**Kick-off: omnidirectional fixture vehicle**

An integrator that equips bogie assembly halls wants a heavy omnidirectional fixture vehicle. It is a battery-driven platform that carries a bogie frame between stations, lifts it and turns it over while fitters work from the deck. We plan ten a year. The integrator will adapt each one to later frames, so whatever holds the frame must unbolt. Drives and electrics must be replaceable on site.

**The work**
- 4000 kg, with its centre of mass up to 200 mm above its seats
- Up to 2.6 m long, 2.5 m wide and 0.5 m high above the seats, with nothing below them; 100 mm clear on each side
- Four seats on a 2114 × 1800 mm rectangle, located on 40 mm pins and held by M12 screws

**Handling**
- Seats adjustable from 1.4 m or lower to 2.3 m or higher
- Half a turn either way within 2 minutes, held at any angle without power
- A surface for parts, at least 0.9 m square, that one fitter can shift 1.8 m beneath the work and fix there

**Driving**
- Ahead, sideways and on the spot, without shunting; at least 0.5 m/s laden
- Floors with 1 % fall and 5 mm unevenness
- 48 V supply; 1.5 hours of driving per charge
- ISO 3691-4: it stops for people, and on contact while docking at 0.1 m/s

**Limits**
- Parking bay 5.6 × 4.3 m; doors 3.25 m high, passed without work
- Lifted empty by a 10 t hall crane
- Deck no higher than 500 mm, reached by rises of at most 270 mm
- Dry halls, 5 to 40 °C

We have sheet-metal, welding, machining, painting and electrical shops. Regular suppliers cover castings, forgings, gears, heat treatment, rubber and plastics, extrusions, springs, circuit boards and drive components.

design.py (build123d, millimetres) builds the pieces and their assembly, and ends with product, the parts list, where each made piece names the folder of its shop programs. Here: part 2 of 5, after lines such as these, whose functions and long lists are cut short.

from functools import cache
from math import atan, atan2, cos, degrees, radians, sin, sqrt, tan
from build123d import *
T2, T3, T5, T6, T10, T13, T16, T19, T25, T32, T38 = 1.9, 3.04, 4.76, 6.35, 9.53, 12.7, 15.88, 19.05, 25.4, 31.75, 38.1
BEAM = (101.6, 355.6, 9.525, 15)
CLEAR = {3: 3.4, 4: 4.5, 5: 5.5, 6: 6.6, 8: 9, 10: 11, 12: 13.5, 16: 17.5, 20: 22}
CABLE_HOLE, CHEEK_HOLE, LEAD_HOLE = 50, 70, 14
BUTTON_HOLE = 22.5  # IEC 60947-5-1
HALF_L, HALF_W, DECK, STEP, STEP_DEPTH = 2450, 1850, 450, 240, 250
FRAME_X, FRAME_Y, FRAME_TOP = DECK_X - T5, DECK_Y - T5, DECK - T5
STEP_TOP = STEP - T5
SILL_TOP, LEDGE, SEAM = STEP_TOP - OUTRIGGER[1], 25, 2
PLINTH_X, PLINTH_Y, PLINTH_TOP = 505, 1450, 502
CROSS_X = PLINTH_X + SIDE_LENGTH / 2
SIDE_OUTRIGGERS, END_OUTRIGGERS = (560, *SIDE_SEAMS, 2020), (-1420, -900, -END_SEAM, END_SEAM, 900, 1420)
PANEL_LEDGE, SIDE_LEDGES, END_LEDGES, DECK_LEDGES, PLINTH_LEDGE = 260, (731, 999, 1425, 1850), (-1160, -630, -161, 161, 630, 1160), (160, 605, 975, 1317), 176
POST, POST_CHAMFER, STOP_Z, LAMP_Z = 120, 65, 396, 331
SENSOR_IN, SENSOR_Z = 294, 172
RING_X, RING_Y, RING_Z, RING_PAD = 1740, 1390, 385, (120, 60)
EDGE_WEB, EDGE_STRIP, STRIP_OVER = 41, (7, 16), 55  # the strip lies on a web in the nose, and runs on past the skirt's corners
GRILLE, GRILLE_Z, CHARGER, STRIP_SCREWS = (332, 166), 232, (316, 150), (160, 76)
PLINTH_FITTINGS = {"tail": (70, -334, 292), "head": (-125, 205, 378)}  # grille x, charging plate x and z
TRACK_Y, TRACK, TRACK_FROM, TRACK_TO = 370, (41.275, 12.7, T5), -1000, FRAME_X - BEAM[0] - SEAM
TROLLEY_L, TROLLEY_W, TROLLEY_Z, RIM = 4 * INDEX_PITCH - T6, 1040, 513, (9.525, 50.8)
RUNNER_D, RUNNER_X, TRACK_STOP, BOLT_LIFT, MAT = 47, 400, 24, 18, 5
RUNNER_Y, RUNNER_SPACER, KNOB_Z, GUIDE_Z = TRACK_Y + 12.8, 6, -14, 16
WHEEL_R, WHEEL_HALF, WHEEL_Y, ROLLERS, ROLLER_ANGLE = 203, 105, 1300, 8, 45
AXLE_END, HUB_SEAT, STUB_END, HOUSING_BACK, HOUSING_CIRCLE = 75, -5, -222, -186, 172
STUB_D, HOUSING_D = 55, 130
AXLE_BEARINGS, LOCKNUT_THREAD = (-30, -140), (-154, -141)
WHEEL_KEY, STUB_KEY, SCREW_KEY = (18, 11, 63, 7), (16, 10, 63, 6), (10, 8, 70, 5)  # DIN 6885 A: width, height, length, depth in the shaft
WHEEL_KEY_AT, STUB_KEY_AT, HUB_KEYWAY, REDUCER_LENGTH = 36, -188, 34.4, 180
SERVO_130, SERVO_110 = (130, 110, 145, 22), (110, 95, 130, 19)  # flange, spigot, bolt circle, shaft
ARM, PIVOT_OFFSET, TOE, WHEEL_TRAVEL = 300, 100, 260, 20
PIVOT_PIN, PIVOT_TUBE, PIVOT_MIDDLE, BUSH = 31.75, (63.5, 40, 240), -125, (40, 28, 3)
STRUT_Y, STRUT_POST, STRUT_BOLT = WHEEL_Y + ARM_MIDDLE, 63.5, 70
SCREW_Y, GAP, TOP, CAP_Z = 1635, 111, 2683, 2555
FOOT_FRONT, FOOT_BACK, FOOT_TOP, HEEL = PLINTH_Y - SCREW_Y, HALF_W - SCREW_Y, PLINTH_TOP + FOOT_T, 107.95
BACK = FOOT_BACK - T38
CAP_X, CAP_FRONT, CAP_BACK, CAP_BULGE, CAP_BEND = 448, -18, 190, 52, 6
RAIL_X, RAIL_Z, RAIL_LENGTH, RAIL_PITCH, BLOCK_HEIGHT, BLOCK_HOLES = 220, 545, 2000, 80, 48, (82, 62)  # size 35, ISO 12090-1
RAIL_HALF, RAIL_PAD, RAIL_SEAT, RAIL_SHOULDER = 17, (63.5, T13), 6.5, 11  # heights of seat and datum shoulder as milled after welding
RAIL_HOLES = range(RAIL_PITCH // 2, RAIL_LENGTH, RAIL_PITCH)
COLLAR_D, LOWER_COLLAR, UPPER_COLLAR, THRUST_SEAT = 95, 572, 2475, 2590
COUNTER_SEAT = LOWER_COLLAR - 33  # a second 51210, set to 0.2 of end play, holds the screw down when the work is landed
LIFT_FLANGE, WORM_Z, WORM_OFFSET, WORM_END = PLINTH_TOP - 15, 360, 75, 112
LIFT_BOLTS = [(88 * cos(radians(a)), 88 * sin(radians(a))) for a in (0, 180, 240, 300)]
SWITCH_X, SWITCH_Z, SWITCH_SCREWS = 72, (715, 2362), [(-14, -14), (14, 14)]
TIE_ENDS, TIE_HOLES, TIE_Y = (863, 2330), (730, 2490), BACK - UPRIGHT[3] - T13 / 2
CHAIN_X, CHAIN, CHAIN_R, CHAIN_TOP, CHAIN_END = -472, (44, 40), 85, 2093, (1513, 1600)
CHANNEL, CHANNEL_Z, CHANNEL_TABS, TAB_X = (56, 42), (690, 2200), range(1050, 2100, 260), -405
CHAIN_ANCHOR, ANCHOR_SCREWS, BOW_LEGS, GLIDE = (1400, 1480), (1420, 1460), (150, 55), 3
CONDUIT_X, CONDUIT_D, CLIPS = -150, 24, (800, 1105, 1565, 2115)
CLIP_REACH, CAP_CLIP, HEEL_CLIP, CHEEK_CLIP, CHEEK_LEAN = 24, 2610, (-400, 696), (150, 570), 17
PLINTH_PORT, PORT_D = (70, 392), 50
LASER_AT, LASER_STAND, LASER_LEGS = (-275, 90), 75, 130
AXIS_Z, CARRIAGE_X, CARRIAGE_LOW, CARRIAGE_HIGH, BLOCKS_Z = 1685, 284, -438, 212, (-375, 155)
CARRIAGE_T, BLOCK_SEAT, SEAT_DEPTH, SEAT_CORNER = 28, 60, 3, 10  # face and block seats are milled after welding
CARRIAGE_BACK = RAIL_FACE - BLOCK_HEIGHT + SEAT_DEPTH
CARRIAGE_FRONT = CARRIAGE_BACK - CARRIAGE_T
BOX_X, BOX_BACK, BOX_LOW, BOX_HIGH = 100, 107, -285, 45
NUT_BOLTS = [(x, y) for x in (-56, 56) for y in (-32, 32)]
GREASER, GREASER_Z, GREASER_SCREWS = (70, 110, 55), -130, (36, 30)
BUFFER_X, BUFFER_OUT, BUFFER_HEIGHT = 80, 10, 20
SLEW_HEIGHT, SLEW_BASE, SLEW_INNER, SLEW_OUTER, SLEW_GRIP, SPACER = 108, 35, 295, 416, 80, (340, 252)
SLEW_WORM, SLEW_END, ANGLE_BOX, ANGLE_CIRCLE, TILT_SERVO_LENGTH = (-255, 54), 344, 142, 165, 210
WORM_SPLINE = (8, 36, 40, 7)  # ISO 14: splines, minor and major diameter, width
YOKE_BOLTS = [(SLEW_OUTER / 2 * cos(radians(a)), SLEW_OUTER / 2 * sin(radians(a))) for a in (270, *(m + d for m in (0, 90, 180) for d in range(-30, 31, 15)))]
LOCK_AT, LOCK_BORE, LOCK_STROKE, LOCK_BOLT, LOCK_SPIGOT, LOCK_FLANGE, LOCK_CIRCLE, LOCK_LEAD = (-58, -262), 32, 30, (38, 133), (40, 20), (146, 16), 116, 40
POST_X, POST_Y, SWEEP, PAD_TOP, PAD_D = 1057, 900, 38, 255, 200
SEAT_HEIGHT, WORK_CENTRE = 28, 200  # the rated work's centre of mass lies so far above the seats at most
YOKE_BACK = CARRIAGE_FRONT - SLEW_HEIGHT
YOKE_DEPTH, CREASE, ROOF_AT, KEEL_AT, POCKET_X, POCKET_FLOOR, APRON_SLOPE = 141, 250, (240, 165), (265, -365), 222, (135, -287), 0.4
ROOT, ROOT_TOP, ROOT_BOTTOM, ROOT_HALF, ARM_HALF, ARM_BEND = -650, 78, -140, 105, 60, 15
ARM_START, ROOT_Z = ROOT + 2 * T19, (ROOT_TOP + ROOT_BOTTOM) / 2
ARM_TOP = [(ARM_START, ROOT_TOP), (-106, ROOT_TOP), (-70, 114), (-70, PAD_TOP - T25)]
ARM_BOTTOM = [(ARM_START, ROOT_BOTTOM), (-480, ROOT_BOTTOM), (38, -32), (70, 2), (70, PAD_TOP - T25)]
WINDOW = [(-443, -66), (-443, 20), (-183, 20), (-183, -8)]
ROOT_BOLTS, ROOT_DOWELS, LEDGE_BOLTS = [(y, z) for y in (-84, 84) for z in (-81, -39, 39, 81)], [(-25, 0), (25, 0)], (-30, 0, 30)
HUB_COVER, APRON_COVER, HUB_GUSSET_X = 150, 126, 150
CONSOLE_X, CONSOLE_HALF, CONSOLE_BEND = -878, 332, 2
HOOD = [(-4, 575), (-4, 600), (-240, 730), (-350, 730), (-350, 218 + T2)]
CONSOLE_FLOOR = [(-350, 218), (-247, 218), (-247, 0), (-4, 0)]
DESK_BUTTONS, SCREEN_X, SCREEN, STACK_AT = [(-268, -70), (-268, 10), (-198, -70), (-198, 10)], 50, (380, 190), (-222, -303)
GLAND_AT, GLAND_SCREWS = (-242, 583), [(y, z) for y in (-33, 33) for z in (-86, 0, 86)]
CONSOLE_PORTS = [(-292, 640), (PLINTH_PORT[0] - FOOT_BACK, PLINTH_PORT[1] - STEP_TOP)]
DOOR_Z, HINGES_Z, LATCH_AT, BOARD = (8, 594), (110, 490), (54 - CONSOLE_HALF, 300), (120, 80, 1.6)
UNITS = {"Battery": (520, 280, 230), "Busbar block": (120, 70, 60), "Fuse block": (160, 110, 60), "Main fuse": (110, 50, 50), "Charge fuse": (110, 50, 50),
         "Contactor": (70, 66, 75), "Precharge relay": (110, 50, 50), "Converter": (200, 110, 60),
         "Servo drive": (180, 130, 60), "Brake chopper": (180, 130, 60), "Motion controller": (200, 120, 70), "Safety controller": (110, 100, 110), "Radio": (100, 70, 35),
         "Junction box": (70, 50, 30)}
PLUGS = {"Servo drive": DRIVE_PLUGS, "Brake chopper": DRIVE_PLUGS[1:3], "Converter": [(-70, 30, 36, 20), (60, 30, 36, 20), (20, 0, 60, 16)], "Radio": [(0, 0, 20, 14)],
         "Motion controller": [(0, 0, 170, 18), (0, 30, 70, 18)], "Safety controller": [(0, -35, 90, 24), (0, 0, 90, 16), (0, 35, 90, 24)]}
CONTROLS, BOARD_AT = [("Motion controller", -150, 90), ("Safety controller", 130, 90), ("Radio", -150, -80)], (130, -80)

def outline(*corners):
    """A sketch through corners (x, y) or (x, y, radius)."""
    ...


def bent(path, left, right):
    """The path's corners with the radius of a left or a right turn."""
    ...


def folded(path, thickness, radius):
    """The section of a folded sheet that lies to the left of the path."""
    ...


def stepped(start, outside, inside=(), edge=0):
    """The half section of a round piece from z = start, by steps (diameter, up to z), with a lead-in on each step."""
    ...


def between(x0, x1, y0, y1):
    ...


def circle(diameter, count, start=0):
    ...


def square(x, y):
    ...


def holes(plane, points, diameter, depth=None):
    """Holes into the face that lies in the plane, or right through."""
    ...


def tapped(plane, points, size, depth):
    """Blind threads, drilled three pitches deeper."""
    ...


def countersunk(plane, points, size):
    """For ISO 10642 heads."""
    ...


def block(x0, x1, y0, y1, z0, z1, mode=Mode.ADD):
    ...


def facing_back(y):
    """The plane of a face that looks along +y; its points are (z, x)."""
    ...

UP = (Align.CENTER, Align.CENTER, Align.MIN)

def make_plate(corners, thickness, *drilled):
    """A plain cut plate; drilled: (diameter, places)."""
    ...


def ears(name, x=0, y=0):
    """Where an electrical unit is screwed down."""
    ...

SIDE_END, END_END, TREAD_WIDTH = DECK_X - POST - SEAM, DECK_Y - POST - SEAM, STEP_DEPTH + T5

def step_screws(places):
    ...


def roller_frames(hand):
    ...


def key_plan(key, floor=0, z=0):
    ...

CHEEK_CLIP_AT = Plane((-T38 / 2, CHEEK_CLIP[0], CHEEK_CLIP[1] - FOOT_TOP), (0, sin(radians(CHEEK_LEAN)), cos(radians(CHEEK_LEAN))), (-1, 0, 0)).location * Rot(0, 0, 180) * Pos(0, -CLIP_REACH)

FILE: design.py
def make_upper_housing():
    with BuildPart() as part:
        revolve(stepped(UPPER_COLLAR - CAP_Z, [(COLLAR_D - 0.05, T13), (116, TOP - CAP_Z)],
                        [(71.96, UPPER_COLLAR + 23 - CAP_Z), (63.5, THRUST_SEAT - CAP_Z), (78.5, THRUST_SEAT + 9 - CAP_Z), (100, TOP - CAP_Z)], 1))  # seats for NA4910 and 51210
    return part.part


def make_lower_housing():
    top = LOWER_COLLAR - LIFT_FLANGE
    with BuildPart() as part:
        revolve(stepped(0, [(200, PLINTH_TOP - LIFT_FLANGE), (COLLAR_D - 0.05, top)],
                        [(82, COUNTER_SEAT - 9 - LIFT_FLANGE), (78.5, COUNTER_SEAT - LIFT_FLANGE), (63.5, top - 23), (71.96, top)], 1))  # seats for 51210 and NA4910
        holes(Plane.XY, LIFT_BOLTS, CLEAR[12])
    return part.part


def make_chain_channel():
    width, depth = CHANNEL
    with BuildPart() as part:
        extrude(folded([(width / 2, -depth), (width / 2, 0), (-width / 2, 0), (-width / 2, -depth)], T2, 2), CHANNEL_Z[1] - CHANNEL_Z[0])
        holes(Plane.XZ, [(0, z - CHANNEL_Z[0]) for z in ANCHOR_SCREWS], CLEAR[5])
    return part.part


def make_channel_tab():
    return make_plate([(*p, 4) for p in between(-25, 25, -70, 12)], T3, (CLEAR[5], [(-12, 0), (12, 0)]))


def make_laser_table():
    return make_plate([(*p, 10) for p in square(LASER_LEGS + 24, LASER_LEGS + 24)], T6, (CLEAR[5], square(LASER_LEGS, LASER_LEGS) + square(70, 70)))


# ---------------------------------------------------------------- carriage

BLOCK_SCREWS = [(s * RAIL_X + x, z + y) for s in (-1, 1) for z in BLOCKS_Z for x, y in square(*BLOCK_HOLES)]
SLEW_SCREWS, SLEW_DOWELS, YOKE_DOWELS = circle(SLEW_INNER, 12), circle(SLEW_INNER, 2, 15), circle(SLEW_OUTER, 6)[4:]
BLOCK_SEATS = [(*sorted((s * (RAIL_X - BLOCK_SEAT), s * (CARRIAGE_X + 25))), *span) for s in (-1, 1)
               for span in ((CARRIAGE_LOW - 25, BLOCKS_Z[0] + BLOCK_SEAT), (BLOCKS_Z[1] - BLOCK_SEAT, CARRIAGE_HIGH + 25))]


def make_carriage_plate(thickness=CARRIAGE_T, seats=BLOCK_SEATS, bore=LOCK_SPIGOT[0]):
    with BuildPart() as part:
        extrude(outline(*((*p, 12) for p in between(-CARRIAGE_X, CARRIAGE_X, CARRIAGE_LOW, CARRIAGE_HIGH))), thickness)
        for seat in seats:
            extrude(outline(*((*p, SEAT_CORNER) for p in between(*seat))), SEAT_DEPTH, mode=Mode.SUBTRACT)
        countersunk(Plane.XY.offset(thickness), BLOCK_SCREWS, 10)
        holes(Plane.XY, SLEW_SCREWS, 16)
        holes(Plane.XY, SLEW_DOWELS, 12)
        holes(Plane((*LOCK_AT, 0)), circle(LOCK_CIRCLE, 4), 16)
        holes(Plane.XY, [LOCK_AT], bore)
    return part.part


def make_carriage_rib():
    with BuildPart() as part:
        extrude(Plane.YZ * outline((CARRIAGE_BACK, BOX_LOW - 80), (30, BOX_LOW - 80), (BOX_BACK, BOX_LOW), (BOX_BACK, BOX_HIGH), (30, BOX_HIGH + 80), (CARRIAGE_BACK, BOX_HIGH + 80)), T13 / 2, both=True)
        holes(Plane.YZ, [(LOCK_LEAD, LOCK_AT[1])], LEAD_HOLE)
    return part.part


def make_carriage_back():
    return make_plate(between(-BOX_X, BOX_X, BOX_LOW, BOX_HIGH), T6, (CLEAR[5], [(x, GREASER_Z + z) for x, z in square(*GREASER_SCREWS)]))


def make_nut_shelf():
    return make_plate(between(T13 - BOX_X, BOX_X - T13, CARRIAGE_BACK, BOX_BACK), T19, (96, [(0, 0)]), (CLEAR[12], NUT_BOLTS))


def make_buffer_lug():
    return make_plate(square(36, 36), T13, (8, [(0, 0)]))


CHAIN_SCREWS = [(CHAIN_X, CHAIN_END[0] + 22), (CHAIN_X, CHAIN_END[1] - 22)]


def make_chain_bracket():
    return make_plate(between(CHAIN_X - CHAIN[0] / 2, 30 - CARRIAGE_X, CHAIN_END[0] - AXIS_Z, CHAIN_END[1] - AXIS_Z), T10, (CLEAR[5], [(x, z - AXIS_Z) for x, z in CHAIN_SCREWS]))


def make_slewing_spacer(thickness=SLEW_BASE):
    with BuildPart() as part:
        revolve(stepped(0, [(SPACER[0], thickness)], [(SPACER[1], thickness)]))
        holes(Plane.XY, SLEW_SCREWS, CLEAR[16])
        holes(Plane.XY, SLEW_DOWELS, 12.02)
    return part.part


def make_lock_housing(thread=27):
    spigot, back = LOCK_SPIGOT
    with BuildPart() as part:
        revolve(stepped(-back, [(spigot - 0.05, 0), LOCK_FLANGE, (72, SLEW_HEIGHT - 2)], edge=1))
        holes(Plane.XY.offset(SLEW_HEIGHT - 2), [(0, 0)], LOCK_BORE, SLEW_HEIGHT - 2)
        holes(Plane.YX.offset(back), [(0, 0)], thread, back + 1)  # M27 x 2 for the actuator's nose
        holes(Plane.XY, circle(LOCK_CIRCLE, 4), CLEAR[16])
    return part.part


def make_lock_bolt():  # its cone draws the yoke level from 3 mm off
    (back, tip), radius = LOCK_BOLT, LOCK_BORE / 2 - 0.1
    with BuildPart() as part:
        revolve(Plane.XZ * outline((0, back), (radius - 1, back), (radius, back + 1), (radius, tip - 6), (radius - 3, tip), (0, tip)))
        tapped(Plane.YX.offset(-back), [(0, 0)], 8, 15)
    return part.part


# ---------------------------------------------------------------- yoke: the outer planes of its right half, and the plates between them

ARMS = [Location((s * POST_X, POST_Y - SCREW_Y - YOKE_BACK, 0), 90 - s * (90 + SWEEP)) for s in (1, -1)]
ROOT_FRONT, ROOT_BACK = ((ARMS[0] * Pos(ROOT, s * ROOT_HALF, ROOT_BOTTOM)).position for s in (-1, 1))
SHOULDER, FALL = Vector(POCKET_X + T10, -T19, ROOT_BOTTOM), Vector(0, -APRON_SLOPE, -1)


def facet(a, b, along):
    """The plane from a to b, drawn out along a direction; it looks out of the yoke."""
    return Plane(a, Vector(b) - Vector(a), (Vector(b) - Vector(a)).cross(Vector(along)))


def across(a, b):
    return facet((a[0], 0, a[1]), (b[0], 0, b[1]), (0, 1, 0))


FACE, WING_FRONT = facet((0, -YOKE_DEPTH, 0), (CREASE, -YOKE_DEPTH, 0), (0, 0, 1)), facet((CREASE, -YOKE_DEPTH, ROOT_BOTTOM), ROOT_FRONT, (0, 0, 1))
ROOT_END, WING_BACK, HUB = facet(ROOT_FRONT, ROOT_BACK, (0, 0, 1)), facet(SHOULDER, ROOT_BACK, (0, 0, -1)), facing_back(-T19)
APRON, WING_UNDER = facet((0, -T19, ROOT_BOTTOM), SHOULDER, FALL), facet(SHOULDER, ROOT_BACK, FALL)
TIP_HIGH, TIP_LOW = (ROOT_FRONT.X, ROOT_TOP), (ROOT_FRONT.X, ROOT_BOTTOM)
ROOF, ROOF_SLOPE, TIP_TOP = across((0, ROOF_AT[1]), ROOF_AT), across(ROOF_AT, TIP_HIGH), across(TIP_HIGH, (POST_X, ROOT_TOP))
TIP_BOTTOM, KEEL_SLOPE, KEEL = across((POST_X, ROOT_BOTTOM), TIP_LOW), across(TIP_LOW, KEEL_AT), across(KEEL_AT, (0, KEEL_AT[1]))
POCKET_SILL, POCKET_SLOPE, POCKET_SIDE = across((0, POCKET_FLOOR[1]), POCKET_FLOOR), across(POCKET_FLOOR, (POCKET_X, ROOT_BOTTOM)), across((POCKET_X, ROOT_BOTTOM), (POCKET_X, 0))
APRON_HOLE, WELD_LIP = (0, 80), 6


def behind(plane, by=0):
    return lambda p: (p - plane.origin).dot(plane.z_dir) + by


def fitted(plane, flush=(), under=(), ridges=(), valleys=(), symmetric=False):
    """The largest square-edged plate in a plane that ends flush with some planes, under the plates of others, and mitred at ridges and valleys."""
    limits = [*map(behind, flush), *(behind(other, T10) for other in under)]
    limits += [lambda p, other=other, way=way: way * (behind(other)(p) - behind(plane)(p)) for way, others in ((1, ridges), (-1, valleys)) for other in others]
    corners = [Vector(p) for p in square(4000, 4000)]
    for limit in limits:
        for side in (1, -1)[:1 + symmetric]:
            beyond = [max(limit(Vector(side * q.X, q.Y, q.Z)) for q in (plane.from_local_coords((p.X, p.Y, z)) for z in (0, -T10))) for p in corners]
            kept = []
            for a, b, u, v in zip(corners, corners[1:] + corners[:1], beyond, beyond[1:] + beyond[:1]):
                kept += [a] * (u <= 1e-6) + ([a + (b - a) * (u / (u - v))] if min(u, v) < -1e-6 and max(u, v) > 1e-6 else [])
            corners = kept
    return outline(*((p.X, p.Y) for p in corners))


def make_yoke_hub(thickness=T19):
    half = [(100, -305), (240, -120), (240, 165), (185, 250)]
    with BuildPart() as part:
        extrude(Plane.XY.offset(T19) * outline(*((x, z, 20) for x, z in half), *((-x, z, 20) for x, z in half[::-1])), -thickness)
        holes(Plane.XY, YOKE_BOLTS, CLEAR[16])
        holes(Plane.XY, circle(HUB_COVER - 16, 4, 45), 5)
        holes(Plane.XY, [(0, 0)], 56)
        holes(Plane.XY, YOKE_DOWELS, 12.02)
        holes(Plane.XY, [LOCK_AT], LOCK_BORE)
    return part.part


def make_hub_gusset():
    with BuildPart() as part:
        extrude(Plane.YZ * outline((0, 0), (0, 75), (-10, 75), (-80, 8), (-80, 0)), T10 / 2, both=True)
    return part.part


def make_yoke_face():
    pocket = [POCKET_FLOOR, (POCKET_X, ROOT_BOTTOM), (POCKET_X, PAD_TOP)]
    with BuildPart() as part:
        extrude(fitted(FACE, flush=[ROOF, KEEL], valleys=[WING_FRONT], symmetric=True), -T10)
        extrude(outline(*pocket, *((-x, z) for x, z in pocket[::-1])), -T10, mode=Mode.SUBTRACT)
    return part.part


def make_yoke_plate(plane, **limits):
    with BuildPart() as part:
        extrude(fitted(plane, **limits), -T10)
    return part.part


def make_yoke_roof():
    return make_yoke_plate(ROOF, flush=[HUB], under=[FACE], ridges=[ROOF_SLOPE], symmetric=True)


def make_yoke_keel():
    return make_yoke_plate(KEEL, flush=[APRON.offset(WELD_LIP)], under=[FACE], ridges=[KEEL_SLOPE], symmetric=True)


def make_yoke_apron():
    with BuildPart() as part:
        extrude(fitted(APRON, flush=[HUB], under=[KEEL], ridges=[WING_UNDER, WING_BACK], symmetric=True), -T10)
        holes(Plane.XY, [APRON_HOLE], APRON_COVER - 40)  # the lowest slewing bolt is reached here
        holes(Plane((*APRON_HOLE, 0)), circle(APRON_COVER - 16, 4, 45), 5)
    return part.part


def make_pocket_side():
    return make_yoke_plate(POCKET_SIDE, flush=[HUB], under=[ROOF, FACE, APRON], valleys=[POCKET_SLOPE])


def make_pocket_slope():
    return make_yoke_plate(POCKET_SLOPE, under=[FACE, APRON], valleys=[POCKET_SIDE, POCKET_SILL])


def make_pocket_sill():
    return make_yoke_plate(POCKET_SILL, under=[FACE, APRON], valleys=[POCKET_SLOPE], symmetric=True)


def make_wing_front():
    return make_yoke_plate(WING_FRONT, flush=[ROOT_END, ROOF_SLOPE, KEEL_SLOPE, KEEL], valleys=[FACE])


def make_wing_roof():
    return make_yoke_plate(ROOF_SLOPE, flush=[WING_BACK, ROOT_END], under=[WING_FRONT], ridges=[ROOF], valleys=[TIP_TOP])


def make_wing_keel():
    return make_yoke_plate(KEEL_SLOPE, flush=[WING_UNDER.offset(WELD_LIP), ROOT_END], under=[WING_FRONT], ridges=[KEEL], valleys=[TIP_BOTTOM])


def make_wing_tip():
    return make_yoke_plate(TIP_TOP, flush=[WING_BACK, ROOT_END], under=[WING_FRONT], valleys=[ROOF_SLOPE])


def make_wing_back():
    with BuildPart() as part:
        extrude(fitted(WING_BACK, flush=[Plane.YZ.offset(ROOT_FRONT.X)], under=[POCKET_SIDE, ROOF, ROOF_SLOPE, KEEL_SLOPE], ridges=[WING_UNDER]), -T10)
        extrude(fitted(WING_BACK, flush=[ROOT_END], under=[POCKET_SIDE, TIP_TOP, TIP_BOTTOM]), -T10)
    return part.part


def make_wing_underside():
    return make_yoke_plate(WING_UNDER, under=[KEEL_SLOPE, KEEL], ridges=[WING_BACK, APRON])


def make_yoke_flange():
    return make_plate(square(2 * ROOT_HALF, ROOT_TOP - ROOT_BOTTOM), T19, (16, ROOT_BOLTS), (12, ROOT_DOWELS))


def make_arm_ledge():
    return make_plate([(*p, 5) for p in between(-65, 25, -48, 48)], T13, (CLEAR[10], [(0, y) for y in LEDGE_BOLTS]))


def make_round_cover(diameter):
    with BuildPart() as part:
        Cylinder(diameter / 2, T3, align=UP)
        holes(Plane.XY, circle(diameter - 16, 4, 45), CLEAR[5])
    return part.part


def make_hub_cover():
    return make_round_cover(HUB_COVER)


def make_apron_cover():
    return make_round_cover(APRON_COVER)


def make_arm_flange():
    with BuildPart() as part:
        Box(2 * ROOT_HALF, ROOT_TOP - ROOT_BOTTOM, T19, align=UP)
        holes(Plane.XY, ROOT_BOLTS, CLEAR[16])
        holes(Plane.XY, ROOT_DOWELS, 12.02)
        tapped(Plane.XZ.offset(ROOT_TOP - ROOT_Z), [(x, T19 / 2) for x in LEDGE_BOLTS], 10, 20)
    return part.part


def make_arm_side():
    with BuildPart() as part:
        extrude(Plane.XZ * outline(*bent(ARM_BOTTOM, ARM_BEND + T6, 0), *bent(ARM_TOP, ARM_BEND, 0)[::-1]), T10 / 2, both=True)
        extrude(Plane.XZ * outline(*((*p, 12) for p in WINDOW)), T10, both=True, mode=Mode.SUBTRACT)
    return part.part


def make_arm_strip(path, thickness, radius):
    with BuildPart() as part:
        extrude(Plane.XZ * folded(path, thickness, radius), ARM_HALF - T10, both=True)
    return part.part


def make_arm_top():
    return make_arm_strip(ARM_TOP[::-1], T6, ARM_BEND)


def make_arm_bottom():
    return make_arm_strip(ARM_BOTTOM, T6, ARM_BEND)


def make_window_head():
    return make_arm_strip(WINDOW[:3], T3, 4)


def make_window_sill():
    return make_arm_strip(WINDOW[2:] + WINDOW[:1], T3, 4)


def make_arm_rib():
    with BuildPart() as part:
        extrude(outline((0, 0), (90, 0), (90, 5), (0, ROOT_HALF - ARM_HALF - 3)), T10 / 2, both=True)
    return part.part


def make_arm_doubler():
    with BuildPart() as part:
        extrude(Plane.XZ * outline((-135, 70), (-135, 22, 30), (-45, 12, 40), (0, 70, 40), (-30, 150, 20), (-62, 150), (-62, 110), (-102, 70)), T5 / 2, both=True)
    return part.part


def make_post_pad():
    with BuildPart() as part:
        revolve(stepped(0, [(PAD_D, T25)], edge=1))
        holes(Plane.XY, [(0, 0)], 20)
    return part.part


def make_work_seat():
    with BuildPart() as part:
        revolve(stepped(0, [(68, SEAT_HEIGHT)], [(22.1, SEAT_HEIGHT)], 1))
    return part.part


def make_locating_pin():
    with BuildPart() as part:
        revolve(stepped(-52, [(20, -26), (16, -21), (22, 0), (40, 26)], edge=1))
        revolve(Plane.XZ * outline((15, 26), (20, 18), (20, 26)), mode=Mode.SUBTRACT)
        revolve(Plane.XY.offset(9) * outline((0, -21), (4, -21), (4, -13), (0, -10.6)), Axis((0, 0, 9), (0, 1, 0)), mode=Mode.SUBTRACT)  # drilled for a pin spanner
        tapped(Plane.XY.offset(26), [(0, 0)], 12, 18)  # the work is bolted down here before it is turned over
    return part.part


# ---------------------------------------------------------------- trolley

def make_trolley_end():
    with BuildPart() as part:
        Box(TROLLEY_W, *RIM)
        holes(Plane.XZ, [(-TRACK_Y, KNOB_Z), (TRACK_Y, KNOB_Z)], 8)
        holes(Plane.XZ, [(-TRACK_Y, GUIDE_Z), (TRACK_Y, GUIDE_Z)], 6)
        holes(Plane.XZ, [(-100, 0), (100, 0)], CLEAR[5])
    return part.part


def make_trolley_side():
    with BuildPart() as part:
        Box(TROLLEY_L - 2 * RIM[0], *RIM)
        holes(Plane.XZ, [(-288, 0), (288, 0)], 14)
    return part.part


RUNNER_Z = FRAME_TOP + TRACK[2] + RUNNER_D / 2 - TROLLEY_Z


def make_trolley_stringer():
    end, top, low = TROLLEY_L / 2 - RIM[0], RIM[1] / 2, RUNNER_Z - 14  # clear above the track's lips
    half = [(RUNNER_X - 50, -top), (RUNNER_X - 22, low), (RUNNER_X + 22, low), (RUNNER_X + 50, -top), (end, -top), (end, top)]
    with BuildPart() as part:
        extrude(Plane.XZ * outline(*half, *((-x, z) for x, z in half[::-1])), T19 / 2, both=True)
        holes(Plane.XZ, [(-RUNNER_X, RUNNER_Z), (RUNNER_X, RUNNER_Z)], 20)  # 20 H7 for KR47
    return part.part


def make_guide_shoe(play=1):  # runs in one track and meets its stop
    half = TRACK[0] / 2 - TRACK[2] - play
    return make_plate(between(-half, half, FRAME_TOP + TRACK[2] + 1.5 - TROLLEY_Z, -RIM[1] / 2), T10)


def make_stop_shoe():  # free in the other track, so that the welded gauge may stray
    return make_guide_shoe(4.5)


def make_trolley_top():
    return make_plate(square(TROLLEY_L, TROLLEY_W), T5)


def make_trolley_mat():
    return make_plate(square(TROLLEY_L, TROLLEY_W), MAT)


def make_drop_bolt():
    tip = FRAME_TOP + 0.2 - TROLLEY_Z
    with BuildPart() as part:
        with BuildSketch():
            add(outline((-5, tip, 1), (5, tip, 1), (5, tip + 8), (11, tip + 14), (11, 25, 4), (-11, 25, 4), (-11, tip + 14), (-5, tip + 8)))
            for z, width in ((KNOB_Z, 8.4), (GUIDE_Z, 6.3)):
                with Locations((0, z - BOLT_LIFT / 2)):
                    SlotCenterToCenter(BOLT_LIFT - 0.3, width, rotation=90, mode=Mode.SUBTRACT)
        extrude(amount=T6)
    return part.part


# ---------------------------------------------------------------- console

DESK = Plane((0, (HOOD[1][0] + HOOD[2][0]) / 2, (HOOD[1][1] + HOOD[2][1]) / 2), (1, 0, 0), (0, HOOD[2][1] - HOOD[1][1], HOOD[1][0] - HOOD[2][0]))
SCREEN_SCREWS = [(SCREEN_X + x, y) for x, y in square(SCREEN[0] + 16, SCREEN[1] - 20)]
CONSOLE_SCREWS = [(x - CONSOLE_X, y - TREAD_WIDTH) for x, y in step_screws(-x for x in SIDE_OUTRIGGERS[:2])]
BOARD_HOLES = square(BOARD[0] - 10, BOARD[1] - 10)


def console_profile():
    return outline(*bent(HOOD, CONSOLE_BEND + T2, CONSOLE_BEND)[1:-1], *bent(CONSOLE_FLOOR, CONSOLE_BEND + T2, CONSOLE_BEND))


def make_console_outer_side():
    with BuildPart() as part:
        extrude(console_profile(), T2)
        extrude(Pos(*GLAND_AT) * outline(*((*p, 5) for p in square(48, 156))), T2, mode=Mode.SUBTRACT)
        holes(Plane((*GLAND_AT, 0)), GLAND_SCREWS, CLEAR[4])
    return part.part


def make_console_inner_side():
    with BuildPart() as part:
        extrude(console_profile(), T2)
        holes(Plane.XY, CONSOLE_PORTS, PORT_D)
    return part.part


def make_console_hood():
    with BuildPart() as part:
        extrude(Plane.YZ * folded(HOOD, T2, CONSOLE_BEND), CONSOLE_HALF - T2, both=True)
        extrude(DESK * Pos(SCREEN_X, 0) * outline(*((*p, 3) for p in square(*SCREEN))), -T2, mode=Mode.SUBTRACT)
        holes(DESK, SCREEN_SCREWS, CLEAR[4], T2)
        holes(DESK, DESK_BUTTONS, BUTTON_HOLE, T2)
        holes(Plane.XY.offset(HOOD[2][1]), [STACK_AT], BUTTON_HOLE, T2)
    return part.part


def make_console_floor():
    with BuildPart() as part:
        extrude(Plane.YZ * folded(CONSOLE_FLOOR, T2, CONSOLE_BEND), CONSOLE_HALF - T2, both=True)
        holes(Plane.XY.offset(T2), CONSOLE_SCREWS, CLEAR[5], T2)
    return part.part


def make_console_door():
    return make_plate([(*p, 3) for p in between(-CONSOLE_HALF, CONSOLE_HALF - 1, *DOOR_Z)], T3, (BUTTON_HOLE, [LATCH_AT]))


def make_mounting_plate():
    return make_plate(square(2 * (CONSOLE_HALF - T2), 320), T6, (5, [p for unit in CONTROLS for p in ears(*unit)]), (3, [(BOARD_AT[0] + x, BOARD_AT[1] + y) for x, y in BOARD_HOLES]))


def make_gland_plate():
    return make_plate([(*p, 6) for p in square(84, 192)], T2, (CLEAR[4], GLAND_SCREWS))


def make_relay_board():
    return make_plate(square(*BOARD[:2]), BOARD[2], (3.2, BOARD_HOLES))


# ---------------------------------------------------------------- standard parts and bought units

def hexagon(across_flats, z=0):
    return Plane.XY.offset(z) * outline(*circle(across_flats / cos(radians(30)), 6))


def make_cap_screw(size, length):  # ISO 4762
    head, key = {3: (5.5, 2.5), 4: (7, 3), 5: (8.5, 4), 8: (13, 6), 10: (16, 8), 12: (18, 10), 16: (24, 14), 20: (30, 17)}[size]
    with BuildPart() as part:
        revolve(stepped(-length, [(size, 0), (head, size)]))
        extrude(hexagon(key, size), -0.55 * size, mode=Mode.SUBTRACT)
    return part.part


def make_button_screw(size, length):  # ISO 7380
    with BuildPart() as part:
        revolve(Plane.XZ * outline((0, -length), (size / 2, -length), (size / 2, 0), (0.95 * size, 0), (0.88 * size, 0.22 * size), (0.42 * size, 0.55 * size), (0, 0.55 * size)))
        extrude(hexagon({4: 2.5, 5: 3}[size], 0.55 * size), -0.35 * size, mode=Mode.SUBTRACT)
    return part.part


def make_countersunk_screw(size, length):  # ISO 10642
    with BuildPart() as part:
        revolve(Plane.XZ * outline((0, -length), (size / 2, -length), (size / 2, -0.62 * size), (1.12 * size, 0), (0, 0)))
        extrude(hexagon(0.6 * size), -0.4 * size, mode=Mode.SUBTRACT)
    return part.part


def make_hex_bolt(size, length):  # ISO 4017
    with BuildPart() as part:
        revolve(stepped(-length, [(size, 0)]))
        extrude(hexagon(1.5 * size), 0.625 * size)
    return part.part


def make_nut(size, across_flats, height):
    with BuildPart() as part:
        extrude(hexagon(across_flats), height)
        Hole(size / 2)
    return part.part


def make_grease_nipple():  # DIN 71412 A, M8 x 1
    with BuildPart() as part:
        revolve(stepped(-5.5, [(8, 0), (4.8, 6), (6.5, 9.5)]))
        extrude(hexagon(9), 3)
    return part.part


def make_round(start, outside, inside=(), edge=0):
    with BuildPart() as part:
        revolve(stepped(start, outside, inside, edge))
    return part.part


def make_ring(bore, outside, width, edge=0):
    return make_round(0, [(outside, width)], [(bore, width)], edge)


def make_snap_bush(hole, wall, closed=False):
    """Its fingers catch 0.3 behind a wall of this thickness."""
    r, catch = hole / 2, -wall - 0.3
    head = [(r + 3, 2), (0, 2), (0, 0.5), (r - 1.2, 0.5)] if closed else [(r + 3, 3), (r - 1.2, 3)]
    with BuildPart() as part:
        revolve(Plane.XZ * outline((r - 1.2, catch - 3), (r - 0.6, catch - 3), (r + 0.6, catch), (r - 0.2, catch), (r - 0.2, 0), (r + 3, 0), *head))
        with PolarLocations(r, 4):
            Box(4, 8, wall + 4, align=(Align.CENTER, Align.CENTER, Align.MAX), mode=Mode.SUBTRACT)
    return part.part


def make_locknut(size, outside, width):
    with BuildPart() as part:
        revolve(stepped(0, [(outside, width)], [(size, width)]))
        with PolarLocations(outside / 2, 4):
            Box(6, 7, width, align=UP, mode=Mode.SUBTRACT)
    return part.part


def make_taper_cone():  # 32013, from its back face
    with BuildPart() as part:
        revolve(Plane.XZ * outline((33.5, 0), (45.5, 0), (40, -23), (32.5, -23), (32.5, -1)))
    return part.part


def make_taper_cup():
    with BuildPart() as part:
        revolve(Plane.XZ * outline((45.55, 0), (50, 0), (50, -22), (49, -23), (40.05, -23)))
    return part.part


def make_key(key):
    with BuildPart() as part:
        extrude(key_plan(key), key[1])
    return part.part


def make_strut_bolt():  # ISO 7379
    with BuildPart() as part:
        revolve(stepped(-STRUT_BOLT - 18, [(12, -STRUT_BOLT), (16, 0), (24, 11)]))
        extrude(hexagon(8, 11), -6, mode=Mode.SUBTRACT)
    return part.part


def make_servo(size, length):
    """The shaft points along +z from the flange; brake and encoder lie at the far end, under the plug."""
    flange, spigot, bolts, shaft = size
    with BuildPart() as part:
        extrude(outline(*((*p, 8) for p in square(flange, flange))), -12)
        extrude(Plane.XY.offset(-12) * outline(*circle((flange - 4) / cos(radians(22.5)), 8, 22.5)), 12 - length)
        Cylinder(spigot / 2, 4, align=UP)
        block(-20, 20, 0, flange / 2 + 22, 10 - length, 55 - length)
        revolve(stepped(59.9 - length, [(61, -19.9), (shaft + 0.1, 4)]), mode=Mode.SUBTRACT)
        holes(Plane.XY, circle(bolts, 4, 45), CLEAR[8], 12)
    return part.part


def make_servo_rotor(size, length):
    with BuildPart() as part:
        revolve(stepped(60 - length, [(60, -20), (size[3], 50)]))
        block(0, size[3] / 2 + 2.5, -3, 3, 12, 48)
    return part.part


def keyed_bore(plane, diameter, depth, key=6, over=2.8):
    holes(plane, [(0, 0)], diameter, depth)
    extrude(plane * outline(*between(0, diameter / 2 + over, -key / 2, key / 2)), -depth, mode=Mode.SUBTRACT)


def motor_seat(plane, size, length):
    """On a reducer: the recess and threads for a servo, and the room for the input shaft."""
    holes(plane, [(0, 0)], size[1], 5)
    holes(plane, circle(size[2], 4, 45), 8, 14)
    revolve(plane * stepped(-length - 0.1, [(40.1, -14.9), (36.1, 0)]), Axis(plane.origin, plane.z_dir), mode=Mode.SUBTRACT)

def make_input_shaft(size, length):
    with BuildPart() as part:
        revolve(stepped(6, [(36, 15), (40, length)]))
        keyed_bore(Plane((0, 0, 6), (1, 0, 0), (0, 0, -1)), size[3], 46)
    return part.part


WHEEL_MOTOR = Plane((0, 0, -REDUCER_LENGTH), (1, 0, 0), (0, 0, -1))
LIFT_MOTOR = Plane((-WORM_END, WORM_OFFSET, 0), (0, 1, 0), (-1, 0, 0))
TILT_MOTOR = Plane((0, 0, 175), (0, 1, 0), (0, 0, 1))
ANGLE_FACE, ANGLE_SCREWS = Plane.YZ.offset(ANGLE_BOX / 2), circle(ANGLE_CIRCLE, 4, 45)


def make_wheel_reducer():
    with BuildPart() as part:
        revolve(stepped(-REDUCER_LENGTH, [(128, -150), (142, -14), (200, 0), (99.9, 8)]))
        extrude(WHEEL_MOTOR * outline(*((*p, 8) for p in square(129, 129))), -30)
        holes(Plane.XY, circle(HOUSING_CIRCLE, 6), CLEAR[12], 14)
        revolve(stepped(-60.1, [(100.1, -29.9), (80.1, 8)]), mode=Mode.SUBTRACT)
        motor_seat(WHEEL_MOTOR, SERVO_130, REDUCER_LENGTH - 60)
    return part.part


def make_wheel_reducer_output():
    with BuildPart() as part:
        revolve(stepped(-60, [(100, -30), (80, 24)]))
        keyed_bore(Plane.XY.offset(24), STUB_D, 62, STUB_KEY[0], 4.3)
    return part.part


def make_lift_reducer():
    top = LIFT_FLANGE - WORM_Z
    with BuildPart() as part:
        revolve(stepped(-60, [(150, 60), (110, top - 12), (200, top), (81.95, top + 4)]))
        extrude(LIFT_MOTOR * outline(*((*p, 20) for p in square(80, 80))), -WORM_END - 75)
        extrude(LIFT_MOTOR * outline(*((*p, 8) for p in square(130, 130))), -14)
        holes(Plane.XY.offset(top), LIFT_BOLTS, CLEAR[12], 12)
        revolve(stepped(-60, [(50.1, -15.1), (110.4, 15.1), (50.1, top + 4)]), mode=Mode.SUBTRACT)
        motor_seat(LIFT_MOTOR, SERVO_130, WORM_END + 60)
    return part.part


def make_lift_worm_wheel():
    with BuildPart() as part:
        revolve(stepped(-60, [(50, -15), (109.8, 15), (50, 60)]))
        keyed_bore(Plane.XY.offset(60), 35, 120, SCREW_KEY[0], 3.3)
    return part.part


def make_lead_screw():
    """Tr70 x 10, with the ends machined by its supplier; z counts from the floor."""
    with BuildPart() as part:
        revolve(stepped(WORM_Z - 42, [(35, COUNTER_SEAT - 47), (50, COUNTER_SEAT - 20), (50.02, LOWER_COLLAR), (57, LOWER_COLLAR + 4), (70, UPPER_COLLAR - 4), (57, UPPER_COLLAR),
                                      (50.02, THRUST_SEAT + 20), (50, THRUST_SEAT + 52)], edge=1))
        extrude(key_plan(SCREW_KEY, 17.5 - SCREW_KEY[3], WORM_Z), SCREW_KEY[1], mode=Mode.SUBTRACT)
    return part.part


def make_lift_nut():
    """The load nut with its safety nut below."""
    with BuildPart() as part:
        revolve(stepped(-90, [(95, -30), (84, -25), (160, 0), (95, 75)], [(70.2, 75)]))
        Box(160, 110, 200, mode=Mode.INTERSECT)
        holes(Plane.XY, NUT_BOLTS, 12, 25)
    return part.part


def rail_section(play=0):
    half = [(RAIL_HALF + play, 0), (RAIL_HALF + play, -10 - play), (13 + play, -14), (13 + play, -18), (RAIL_HALF + play, -22 + play), (RAIL_HALF + play, -29 - play)]
    return outline(*half, *((-x, y) for x, y in half[::-1]))


def make_guide_rail():
    with BuildPart() as part:
        extrude(rail_section(), RAIL_LENGTH)
        holes(Plane.XZ, [(0, z) for z in RAIL_HOLES], CLEAR[8])
        holes(Plane.XZ.offset(29), [(0, z) for z in RAIL_HOLES], 14, 12)
    return part.part


def make_guide_block():
    with BuildPart() as part:
        block(-50, 50, -BLOCK_HEIGHT, 18 - BLOCK_HEIGHT, -40, 40)
        block(-34, 34, 1 - BLOCK_HEIGHT, -7.5, -56, 56)
        extrude(rail_section(0.04), 60, both=True, mode=Mode.SUBTRACT)
        holes(Plane.XZ.offset(BLOCK_HEIGHT), square(*BLOCK_HOLES), 10, 18)
    return part.part


def slewing_race(start):
    return stepped(start, [(335, 65), (350, 85), (335, SLEW_HEIGHT - 10)], [(255, SLEW_HEIGHT - 10)])


def slewing_bolt_holes():
    holes(Plane.XY, SLEW_SCREWS, CLEAR[16])
    holes(Plane.XY.offset(SLEW_HEIGHT), SLEW_SCREWS, 26, SLEW_HEIGHT - SLEW_GRIP)
    holes(Plane.XY.offset(62), SLEW_DOWELS, 12.02, 62)


def make_idler_inner_ring():
    with BuildPart() as part:
        revolve(slewing_race(SLEW_BASE))
        slewing_bolt_holes()
    return part.part


def make_slewing_ring():
    with BuildPart() as part:
        revolve(stepped(44, [(456, SLEW_HEIGHT)], [(335.1, 64.95), (350.1, 85.05), (335.1, SLEW_HEIGHT)]))
        holes(Plane.XY.offset(SLEW_HEIGHT), YOKE_BOLTS, 16, 32)
        holes(Plane.XY.offset(SLEW_HEIGHT), YOKE_DOWELS, 12, 18)
    return part.part


WORM_FACE = Plane((-SLEW_END, *SLEW_WORM), (0, 0, -1), (-1, 0, 0))


def make_slewing_housing():
    with BuildPart() as part:
        revolve(stepped(0, [(484, SLEW_HEIGHT - 10)], [(255, SLEW_BASE), (458, SLEW_HEIGHT - 10)]))
        extrude(WORM_FACE * outline(*((*p, 40) for p in square(98, 98))), -SLEW_END - 150)
        extrude(WORM_FACE * outline(*((*p, 8) for p in square(ANGLE_BOX, ANGLE_BOX))), -12)
        holes(Plane.XY.offset(SLEW_HEIGHT), [(0, 0)], 458, SLEW_HEIGHT - SLEW_BASE)
        revolve(slewing_race(0))
        revolve(WORM_FACE * stepped(-SLEW_END - 120.1, [(53.9, -19.9), (45.1, 0)]), Axis(WORM_FACE.origin, WORM_FACE.z_dir), mode=Mode.SUBTRACT)
        holes(WORM_FACE, ANGLE_SCREWS, CLEAR[10], 12)
        slewing_bolt_holes()
    return part.part


def spline_section():
    count, minor, major, width = WORM_SPLINE
    with BuildSketch() as sketch:
        Circle(minor / 2)
        with PolarLocations(minor / 2, count):
            Rectangle(width, width)
        Circle(major / 2, mode=Mode.INTERSECT)
    return sketch.sketch


def make_slewing_worm():
    with BuildPart() as part:
        revolve(stepped(-SLEW_END - 120, [(53.8, -20), (45, 0)]))
        extrude(spline_section(), 55)
    return part.part


def make_angle_reducer():
    with BuildPart() as part:
        Box(ANGLE_BOX, ANGLE_BOX, ANGLE_BOX)
        fillet(part.edges().filter_by(Axis.X), 8)
        holes(ANGLE_FACE, ANGLE_SCREWS, 10, 16)
        revolve(ANGLE_FACE * stepped(-110.1, [(70.1, -14.9), (60.1, 0)]), Axis.X, mode=Mode.SUBTRACT)
        holes(Plane.XY.offset(ANGLE_BOX / 2), [(0, 0)], 40.1, 36)
        holes(Plane.XY.offset(ANGLE_BOX / 2), [(0, 0)], 30, ANGLE_BOX / 2)
    return part.part


def make_planetary_stage():
    with BuildPart() as part:
        revolve(stepped(ANGLE_BOX / 2, [(120, 140), (98, TILT_MOTOR.origin.Z)]))
        extrude(TILT_MOTOR * outline(*((*p, 8) for p in square(110, 110))), -20)
        motor_seat(TILT_MOTOR, SERVO_110, 140)
    return part.part


def make_angle_output():
    with BuildPart() as part:
        revolve(stepped(0, [(60, 15), (70, 110)]))
        extrude(spline_section(), 57, mode=Mode.SUBTRACT)
    return part.part


def make_lock_actuator():
    with BuildPart() as part:
        revolve(stepped(-160, [(36, -LOCK_SPIGOT[1]), (27, -4)]))
        holes(Plane.XY, [(0, 0)], 12.1, 20 + LOCK_STROKE)
    return part.part


def make_lock_rod():
    return make_round(-20, [(12, LOCK_BOLT[0]), (8, LOCK_BOLT[0] + 12)])


def make_greaser():
    with BuildPart() as part:
        extrude(outline(*((*p, 8) for p in square(*GREASER[:2]))), -GREASER[2])
        holes(Plane.XY, square(*GREASER_SCREWS), 5, 10)
    return part.part


CHAIN_BACK, CHAIN_FACE, CHAIN_HOLES = BACK - T2 - GLIDE, Plane.XZ.offset(-CARRIAGE_BACK - T10), [(0, z) for _, z in CHAIN_SCREWS]
CHAIN_FRONT, BOW_Z = CHAIN_BACK - 2 * CHAIN_R - CHAIN[1], CHAIN_TOP - CHAIN_R - CHAIN[1] / 2
ANCHOR_FACE, ANCHOR_HOLES = facing_back(BACK - T2), [(z, 0) for z in ANCHOR_SCREWS]


def make_energy_chain():  # the bow, which rolls at half the lift's speed; the straight legs, which trade their links, are drawn with the cables
    width, depth = CHAIN
    outer = CHAIN_R + depth / 2

    def loop(inset):
        back, front, top = CHAIN_BACK - inset, CHAIN_FRONT + inset, CHAIN_TOP - inset
        return Plane.YZ * folded([(back, BOW_Z - BOW_LEGS[0]), (back, top), (front, top), (front, BOW_Z - BOW_LEGS[1])], depth - 2 * inset, outer - depth + inset - 1)

    with BuildPart() as part:
        extrude(loop(0), width / 2, both=True)
        extrude(loop(4), width / 2 - 4, both=True, mode=Mode.SUBTRACT)
        with Locations(*(Pos(0, CHAIN_FRONT + outer, BOW_Z) * Rot(a, 0, 0) * Pos(0, outer, 0) for a in range(10, 200, 20))):
            Box(width, 5, 6, mode=Mode.SUBTRACT)
    return part.part


def make_chain_end():
    half, depth = CHAIN[0] / 2, CHAIN[1]
    with BuildPart() as part:
        block(-half, half, CARRIAGE_BACK + T10, CHAIN_FRONT + depth, *CHAIN_END)
        block(4 - half, half - 4, CHAIN_FRONT + 4, CHAIN_FRONT + depth - 4, *CHAIN_END, Mode.SUBTRACT)
        holes(CHAIN_FACE, CHAIN_HOLES, 5, 13)
    return part.part


def make_chain_anchor():  # the fixed end, with the glide strip on which the standing leg lies
    half, depth = CHAIN[0] / 2, CHAIN[1]
    with BuildPart() as part:
        block(-half, half, CHAIN_BACK - depth, CHAIN_BACK + GLIDE, *CHAIN_ANCHOR)
        block(4 - half, half - 4, CHAIN_BACK - depth + 4, CHAIN_BACK - 4, *CHAIN_ANCHOR, Mode.SUBTRACT)
        block(-half, half, CHAIN_BACK + 0.3, CHAIN_BACK + GLIDE, CHAIN_ANCHOR[1], CHANNEL_Z[1])
        holes(ANCHOR_FACE, ANCHOR_HOLES, 5, GLIDE + 4)
    return part.part


def make_conduit_clip():
    with BuildPart() as part:
        extrude(Plane.YZ * folded([(-8, 0), (11.5, 0), (11.5, CONDUIT_D + 1), (CONDUIT_D + 12.5, CONDUIT_D + 1), (CONDUIT_D + 12.5, 4)], 1.2, 3), 7, both=True)
        Hole(CLEAR[5] / 2)
    return part.part


def make_eye_bolt():  # two lift a column of 800 kg
    with BuildPart() as part:
        revolve(stepped(-20, [(12, 0), (30, 8)]))
        with Locations(Pos(0, 0, 27) * Rot(90, 0, 0)):
            Torus(21, 6)
    return part.part


def make_hoist_swivel():
    with BuildPart() as part:
        extrude(Plane.YZ * outline((-28, 0), (28, 0), (28, 52, 24), (-28, 52, 24)), 32, both=True)
        revolve(stepped(-26, [(24, 0)]))
        holes(Plane.YZ, [(0, 28)], 20.4)
    return part.part


def make_hoist_ring():
    with BuildPart() as part:
        with BuildLine(Plane.XY.offset(28)) as path:
            FilletPolyline((-48, -66), (-48, 0), (48, 0), (48, -66), radius=15)
            ThreePointArc((48, -66), (0, -114), (-48, -66))
        with BuildSketch(Plane((-48, -66, 28), z_dir=(0, 1, 0))):
            Circle(10)
        sweep(path=path.wire())
    return part.part


def make_contact_strip(half):
    with BuildPart() as part:
        block(-half - STRIP_OVER, half + STRIP_OVER, EDGE_WEB, EDGE_WEB + EDGE_STRIP[0], -EDGE_STRIP[1] / 2, EDGE_STRIP[1] / 2)
    return part.part


def make_lift_switch():
    with BuildPart() as part:
        Box(40, 40, 29, align=UP)
        holes(Plane.XY, SWITCH_SCREWS, CLEAR[4])
        holes(Plane.XY.offset(29), SWITCH_SCREWS, 8, 5)
    return part.part


def make_stop_button():
    """Its collar guards the mushroom against knocks."""
    with BuildPart() as part:
        revolve(stepped(3, [(54, 22)], [(47, 22)]))
        block(-30, 30, -12, 12, 10, 22, Mode.SUBTRACT)
        revolve(stepped(-50, [(20, -18), (22, 0), (54, 3), (30, 14)]))
    return part.part


def make_main_switch():
    with BuildPart() as part:
        extrude(outline(*((*p, 8) for p in square(80, 80))), -70)
        revolve(stepped(0, [(PORT_D, 24), (44, 30)]))
        block(-6, 6, -21, 21, 30, 52)
        holes(Plane.YZ, [(10, 42)], 8)  # for a padlock
    return part.part


def make_sensor_face():
    with BuildPart() as part:
        revolve(stepped(9, [(44, 12)]))
        holes(Plane.XY, [(0, 0), *circle(24, 4)], 6)
    return part.part


def make_safety_scanner():
    with BuildPart() as part:
        extrude(outline((-40, -40), (40, -40, 25), (40, 40, 25), (-40, 40)), 48)
        block(-10, 10, -55, 55, 0, 6)
        holes(Plane.XY, [(0, -48), (0, 48)], CLEAR[5])
    return part.part


def make_scanner_head():
    with BuildPart() as part:
        revolve(Plane.XZ * outline((0, 48), (28, 48), (36, 86), (40, 86), (40, 94), (0, 94)))
    return part.part


def make_navigation_laser():
    with BuildPart() as part:
        extrude(outline(*((*p, 22) for p in square(104, 104))), 108)
        holes(Plane.YX, square(70, 70), 5, 12)
    return part.part


def make_charging_plate():
    with BuildPart() as part:
        extrude(outline(*square(*CHARGER)), 24, taper=15)
        holes(Plane.XY, [(-105, 0), (105, 0)], CLEAR[8])
        holes(Plane.XY.offset(24), [(-105, 0), (105, 0)], 15, 10)
        holes(Plane.XY.offset(24), square(*STRIP_SCREWS), 5, 14)
    return part.part


def make_charging_strip():
    with BuildPart() as part:
        Box(240, 36, 4, align=UP)
        countersunk(Plane.XY.offset(4), [(-STRIP_SCREWS[0] / 2, 0), (STRIP_SCREWS[0] / 2, 0)], 5)
    return part.part


def make_fan():
    with BuildPart() as part:
        extrude(outline(*((*p, 6) for p in square(120, 120))), 25)
        holes(Plane.XY, [(0, 0)], 114)
        Cylinder(24, 25, align=UP)
        with PolarLocations(40, 4):
            Box(38, 6, 4, align=UP)
        holes(Plane.XY, square(105, 105), CLEAR[4])
    return part.part


def make_unit(name):
    length, width, height = UNITS[name]
    with BuildPart() as part:
        Box(length + 48, width, 5, align=UP)
        Box(length, width, height - 12 * (name in PLUGS), align=UP)
        for x, y, long, wide in PLUGS.get(name, ()):  # mated plugs, each keyed by a cut corner
            (x0, y0), *others = between(x - long / 2, x + long / 2, y - wide / 2, y + wide / 2)
            extrude(outline((x0, y0 + 4), (x0 + 4, y0), *others), height)
        holes(Plane.XY, ears(name), CLEAR[10 if name == "Battery" else 5])
    return part.part


def make_spacer_bolt(size, across_flats, length, stud):
    with BuildPart() as part:
        extrude(hexagon(across_flats), length)
        revolve(stepped(-stud, [(size, 0)]))
        holes(Plane.XY.offset(length), [(0, 0)], size, 2.4 * size)
    return part.part


def make_touch_panel():
    with BuildPart() as part:
        extrude(outline(*((*p, 6) for p in square(SCREEN[0] + 30, SCREEN[1] + 20))), 3)
        extrude(outline(*((*p, 4) for p in square(SCREEN[0] - 2, SCREEN[1] - 2))), -60)
        extrude(Plane.XY.offset(3) * outline(*square(SCREEN[0] - 12, SCREEN[1] - 12)), -30, mode=Mode.SUBTRACT)
        holes(Plane((-SCREEN_X, 0, 0)), SCREEN_SCREWS, CLEAR[4])
    return part.part


def make_hinge_pin_leaf():
    with BuildPart() as part:
        revolve(stepped(-30, [(11, 0), (6, 30), (9, 32)]))
        block(-6, -3, -30, -2, -30, -1)
    return part.part


def make_hinge_door_leaf():
    with BuildPart() as part:
        block(-32, 0, 0, 3, 1, 29.9)
        Cylinder(5.5, 29.9, align=UP)
        holes(Plane.XY, [(0, 0)], 6.1)
    return part.part


def make_latch_handle():
    with BuildPart() as part:
        extrude(Plane.XY.offset(4) * outline(*((*p, 8) for p in square(22, 106))), 14)
        revolve(stepped(-20, [(12, 4)]))
        block(-4, 4, -4, 4, -22.8, -20)
        holes(Plane.YX.offset(22.8), [(0, 0)], 5, 12)
    return part.part


def make_latch_cam():
    with BuildPart() as part:
        block(-9, 44, -9, 9, -23, -20)
        block(-4.05, 4.05, -4.05, 4.05, -23, -20, Mode.SUBTRACT)
    return part.part


def make_latch_keeper():
    return make_plate(square(22, 50), T3)


def make_handle():
    with BuildPart() as part:
        with BuildLine(Plane.XZ) as path:
            FilletPolyline((-100, 0), (-100, 36), (100, 36), (100, 0), radius=14)
        with BuildSketch(Plane((-100, 0, 0))):
            Circle(6)
        sweep(path=path.wire())
        holes(Plane.YX, [(0, -100), (0, 100)], 5, 14)
    return part.part


def make_star_knob():
    with BuildPart() as part:
        revolve(stepped(-16, [(8, 0), (20, 12), (50, 28)]))
        holes(Plane.XY, circle(58, 6), 16)
    return part.part


# ---------------------------------------------------------------- places; of each pair the tail (idler) column comes first, then the head

STAND, FLIP, OVER = Rot(90, 0, 0), Rot(0, 180, 0), Rot(180, 0, 0)
OUTWARD = Rot(0, 0, 180) * STAND
SIDES, ENDS = [Rot(0, 0, 180), Rot(0, 0, 0)], [Rot(0, 0, 90), Rot(0, 0, -90)]
BOTH = (-1, 1)


def within(frames, *places):
    """Each place in each frame; a place is a location, a plane or a point."""
    return [frame * (p.location if isinstance(p, Plane) else p if isinstance(p, Location) else Pos(*p)) for frame in frames for p in places]


def raised(points, z):
    return [(x, y, z) for x, y in points]


def mirrored(plane):
    """A yoke plate's place on the right, and turned over on the left."""
    left = lambda v: (-v.X, v.Y, v.Z)
    return plane, Plane(left(plane.origin - plane.z_dir * T10), left(plane.x_dir), left(-plane.z_dir))


HOME = [Pos()]
CORNERS = [Location((a * HALF_L, b * HALF_W, 0), degrees(atan2(b, a))) for a, b in ((-1, -1), (1, -1), (1, 1), (-1, 1))]
NOSES = within(CORNERS, Plane.YZ.offset(-POST_CHAMFER / sqrt(2)))
SCANNERS = within(CORNERS[::2], (10, 0, SILL_TOP + T6))
SIDE_FACES, END_FACES = within(SIDES, Pos(0, FRAME_Y, 0) * OUTWARD), within(ENDS, Pos(0, FRAME_X, 0) * OUTWARD)
SIDE_STEPS, END_STEPS = within(SIDES, (0, FRAME_Y, STEP_TOP)), within(ENDS, (0, FRAME_X, STEP_TOP))
SIDE_SKIRTS, END_SKIRTS = within(SIDES, (0, HALF_W - T5 / 2, SILL_TOP)), within(ENDS, (0, HALF_L - T5 / 2, SILL_TOP))
OUTRIGGERS_X = [s * x for s in BOTH for x in SIDE_OUTRIGGERS]
LEDGES = (within(SIDE_STEPS, *((s * x, 0, -T19) for s in BOTH for x in SIDE_LEDGES)) + within(END_STEPS, *((x, 0, -T19) for x in END_LEDGES))
          + within(ENDS, *((s * y, x, FRAME_TOP - T19) for s in BOTH for y in DECK_LEDGES for x in (PLINTH_X, FRAME_X - BEAM[0] - T16)))
          + within(SIDES, *((s * PLINTH_LEDGE, PLINTH_Y - T16, FRAME_TOP - T19) for s in BOTH)))
RINGS = within(SIDE_FACES, *((s * RING_X, RING_Z) for s in BOTH)) + within(END_FACES, *((s * RING_Y, RING_Z) for s in BOTH))
SENSORS = [at for faces, half in ((SIDE_FACES, HALF_L), (END_FACES, HALF_W)) for at in within(faces, *((s * (half - SENSOR_IN), SENSOR_Z, TREAD_WIDTH) for s in BOTH))]

# Each wheel unit: its x, its side, the way its toe points and the hand of its rollers
WHEEL_UNITS = [(a * CROSS_X + way * (PIVOT_OFFSET + ARM), b, way, -a * b) for a, b in ((-1, -1), (1, 1), (1, -1), (-1, 1)) for way in BOTH]
AXLES = [Plane((x, b * WHEEL_Y, WHEEL_R), (-b, 0, 0), (0, b, 0)).location for x, b, _, _ in WHEEL_UNITS]
WHEELS = within(AXLES, Rot(0, 0, -90))
ROLLER_PLACES = [wheel * frame for wheel, unit in zip(WHEELS, WHEEL_UNITS) for frame in roller_frames(unit[3])]
PIVOTS = [Pos(-unit[2] * ARM, 0, 0) * axle * Pos(0, 0, PIVOT_MIDDLE) for axle, unit in zip(AXLES, WHEEL_UNITS)]
WHEEL_SERVOS = within(AXLES, (0, 0, HOUSING_BACK - REDUCER_LENGTH))
TAPERS = [Pos(0, 0, AXLE_BEARINGS[0]), Pos(0, 0, AXLE_BEARINGS[1]) * FLIP]
STRUTS = [Pos(x + way * TOE, b * STRUT_Y, 0) for x, b, way, _ in WHEEL_UNITS]


def swing_arms(*offsets):
    return [Location((x, b * (WHEEL_Y + offset), WHEEL_R), 90 - 90 * way) for x, b, way, _ in WHEEL_UNITS for offset in offsets]


def servo_screws(frames, size):
    return within(within(frames, Pos(0, 0, -12) * FLIP), *circle(size[2], 4, 45))


def both_ends(frames, z):
    return within(frames, (0, 0, z), OVER * Pos(0, 0, z))


COLUMNS = within(SIDES, (0, SCREW_Y, 0))
PLINTH_FACES = within(COLUMNS, Pos(0, FOOT_BACK, 0) * OUTWARD)
GRILLES = [face * Pos(-x, GRILLE_Z) for face, (x, _, _) in zip(PLINTH_FACES, PLINTH_FITTINGS.values())]
CHARGERS = [face * Pos(-x, z) for face, (_, x, z) in zip(PLINTH_FACES, PLINTH_FITTINGS.values())]
FANS = within(GRILLES, Pos(75, 0, -T13) * FLIP)
COLUMN_BACKS = within(COLUMNS, facing_back(BACK))
CONDUIT_CLIPS = (within(COLUMN_BACKS, *((z, CONDUIT_X - CLIP_REACH) for z in CLIPS), (CAP_CLIP, CONDUIT_X - CLIP_REACH, CAP_BACK - BACK), Location((HEEL_CLIP[1] + CLIP_REACH, HEEL_CLIP[0]), 90))
                 + within(COLUMNS[:1], Pos(T38 / 2 - PLINTH_X, 0, FOOT_TOP) * CHEEK_CLIP_AT))
CHAINS, THRUSTS = within(COLUMNS, (CHAIN_X, 0)), within(COLUMNS, Pos(0, 0, COUNTER_SEAT) * FLIP, (0, 0, THRUST_SEAT))
SPARE_PORTS = within(COLUMNS, Plane.YZ.offset(PLINTH_X).location * Pos(*PLINTH_PORT))
LIFT_SWITCHES = within(COLUMNS, *(Pos(SWITCH_X, TIE_Y - T13 / 2, z) * STAND for z in SWITCH_Z))
LIFT_SERVOS = within(COLUMNS, Pos(0, 0, WORM_Z) * LIFT_MOTOR.location * FLIP)
LASER = within(COLUMNS[1:], (*LASER_AT, TOP + LASER_STAND))
CARRIAGES = within(COLUMNS, (0, 0, AXIS_Z))
BUFFERS = within(CARRIAGES, *(Pos(s * BUFFER_X, CARRIAGE_BACK + 18, z) * turn for z, turn in
                              ((CARRIAGE_LOW + BUFFER_HEIGHT - BUFFER_OUT, FLIP), (CARRIAGE_HIGH + BUFFER_OUT - BUFFER_HEIGHT, Pos())) for s in BOTH))
SLEWS = within(CARRIAGES, Pos(0, CARRIAGE_FRONT, 0) * STAND)
LOCK, GREASERS = within(SLEWS[:1], LOCK_AT), within(CARRIAGES, Pos(0, BOX_BACK, GREASER_Z) * OUTWARD)
TILT_WORM = within(SLEWS[1:], WORM_FACE)
TILT_BOX = within(CARRIAGES[1:], (-SLEW_END - ANGLE_BOX / 2, CARRIAGE_FRONT - SLEW_WORM[1], SLEW_WORM[0]))
TILT_SERVO = within(TILT_BOX, TILT_MOTOR.location * FLIP)
YOKES = within(CARRIAGES, (0, YOKE_BACK, 0))
HUBS, APRONS = within(YOKES, Pos(0, -T19, 0) * STAND), within(YOKES, APRON.location * Pos(*APRON_HOLE, -T10) * FLIP)
YOKE_ARMS = within(YOKES, *ARMS)
ROOTS = within(YOKE_ARMS, Plane((ROOT, 0, ROOT_Z), (0, 1, 0), (1, 0, 0)))
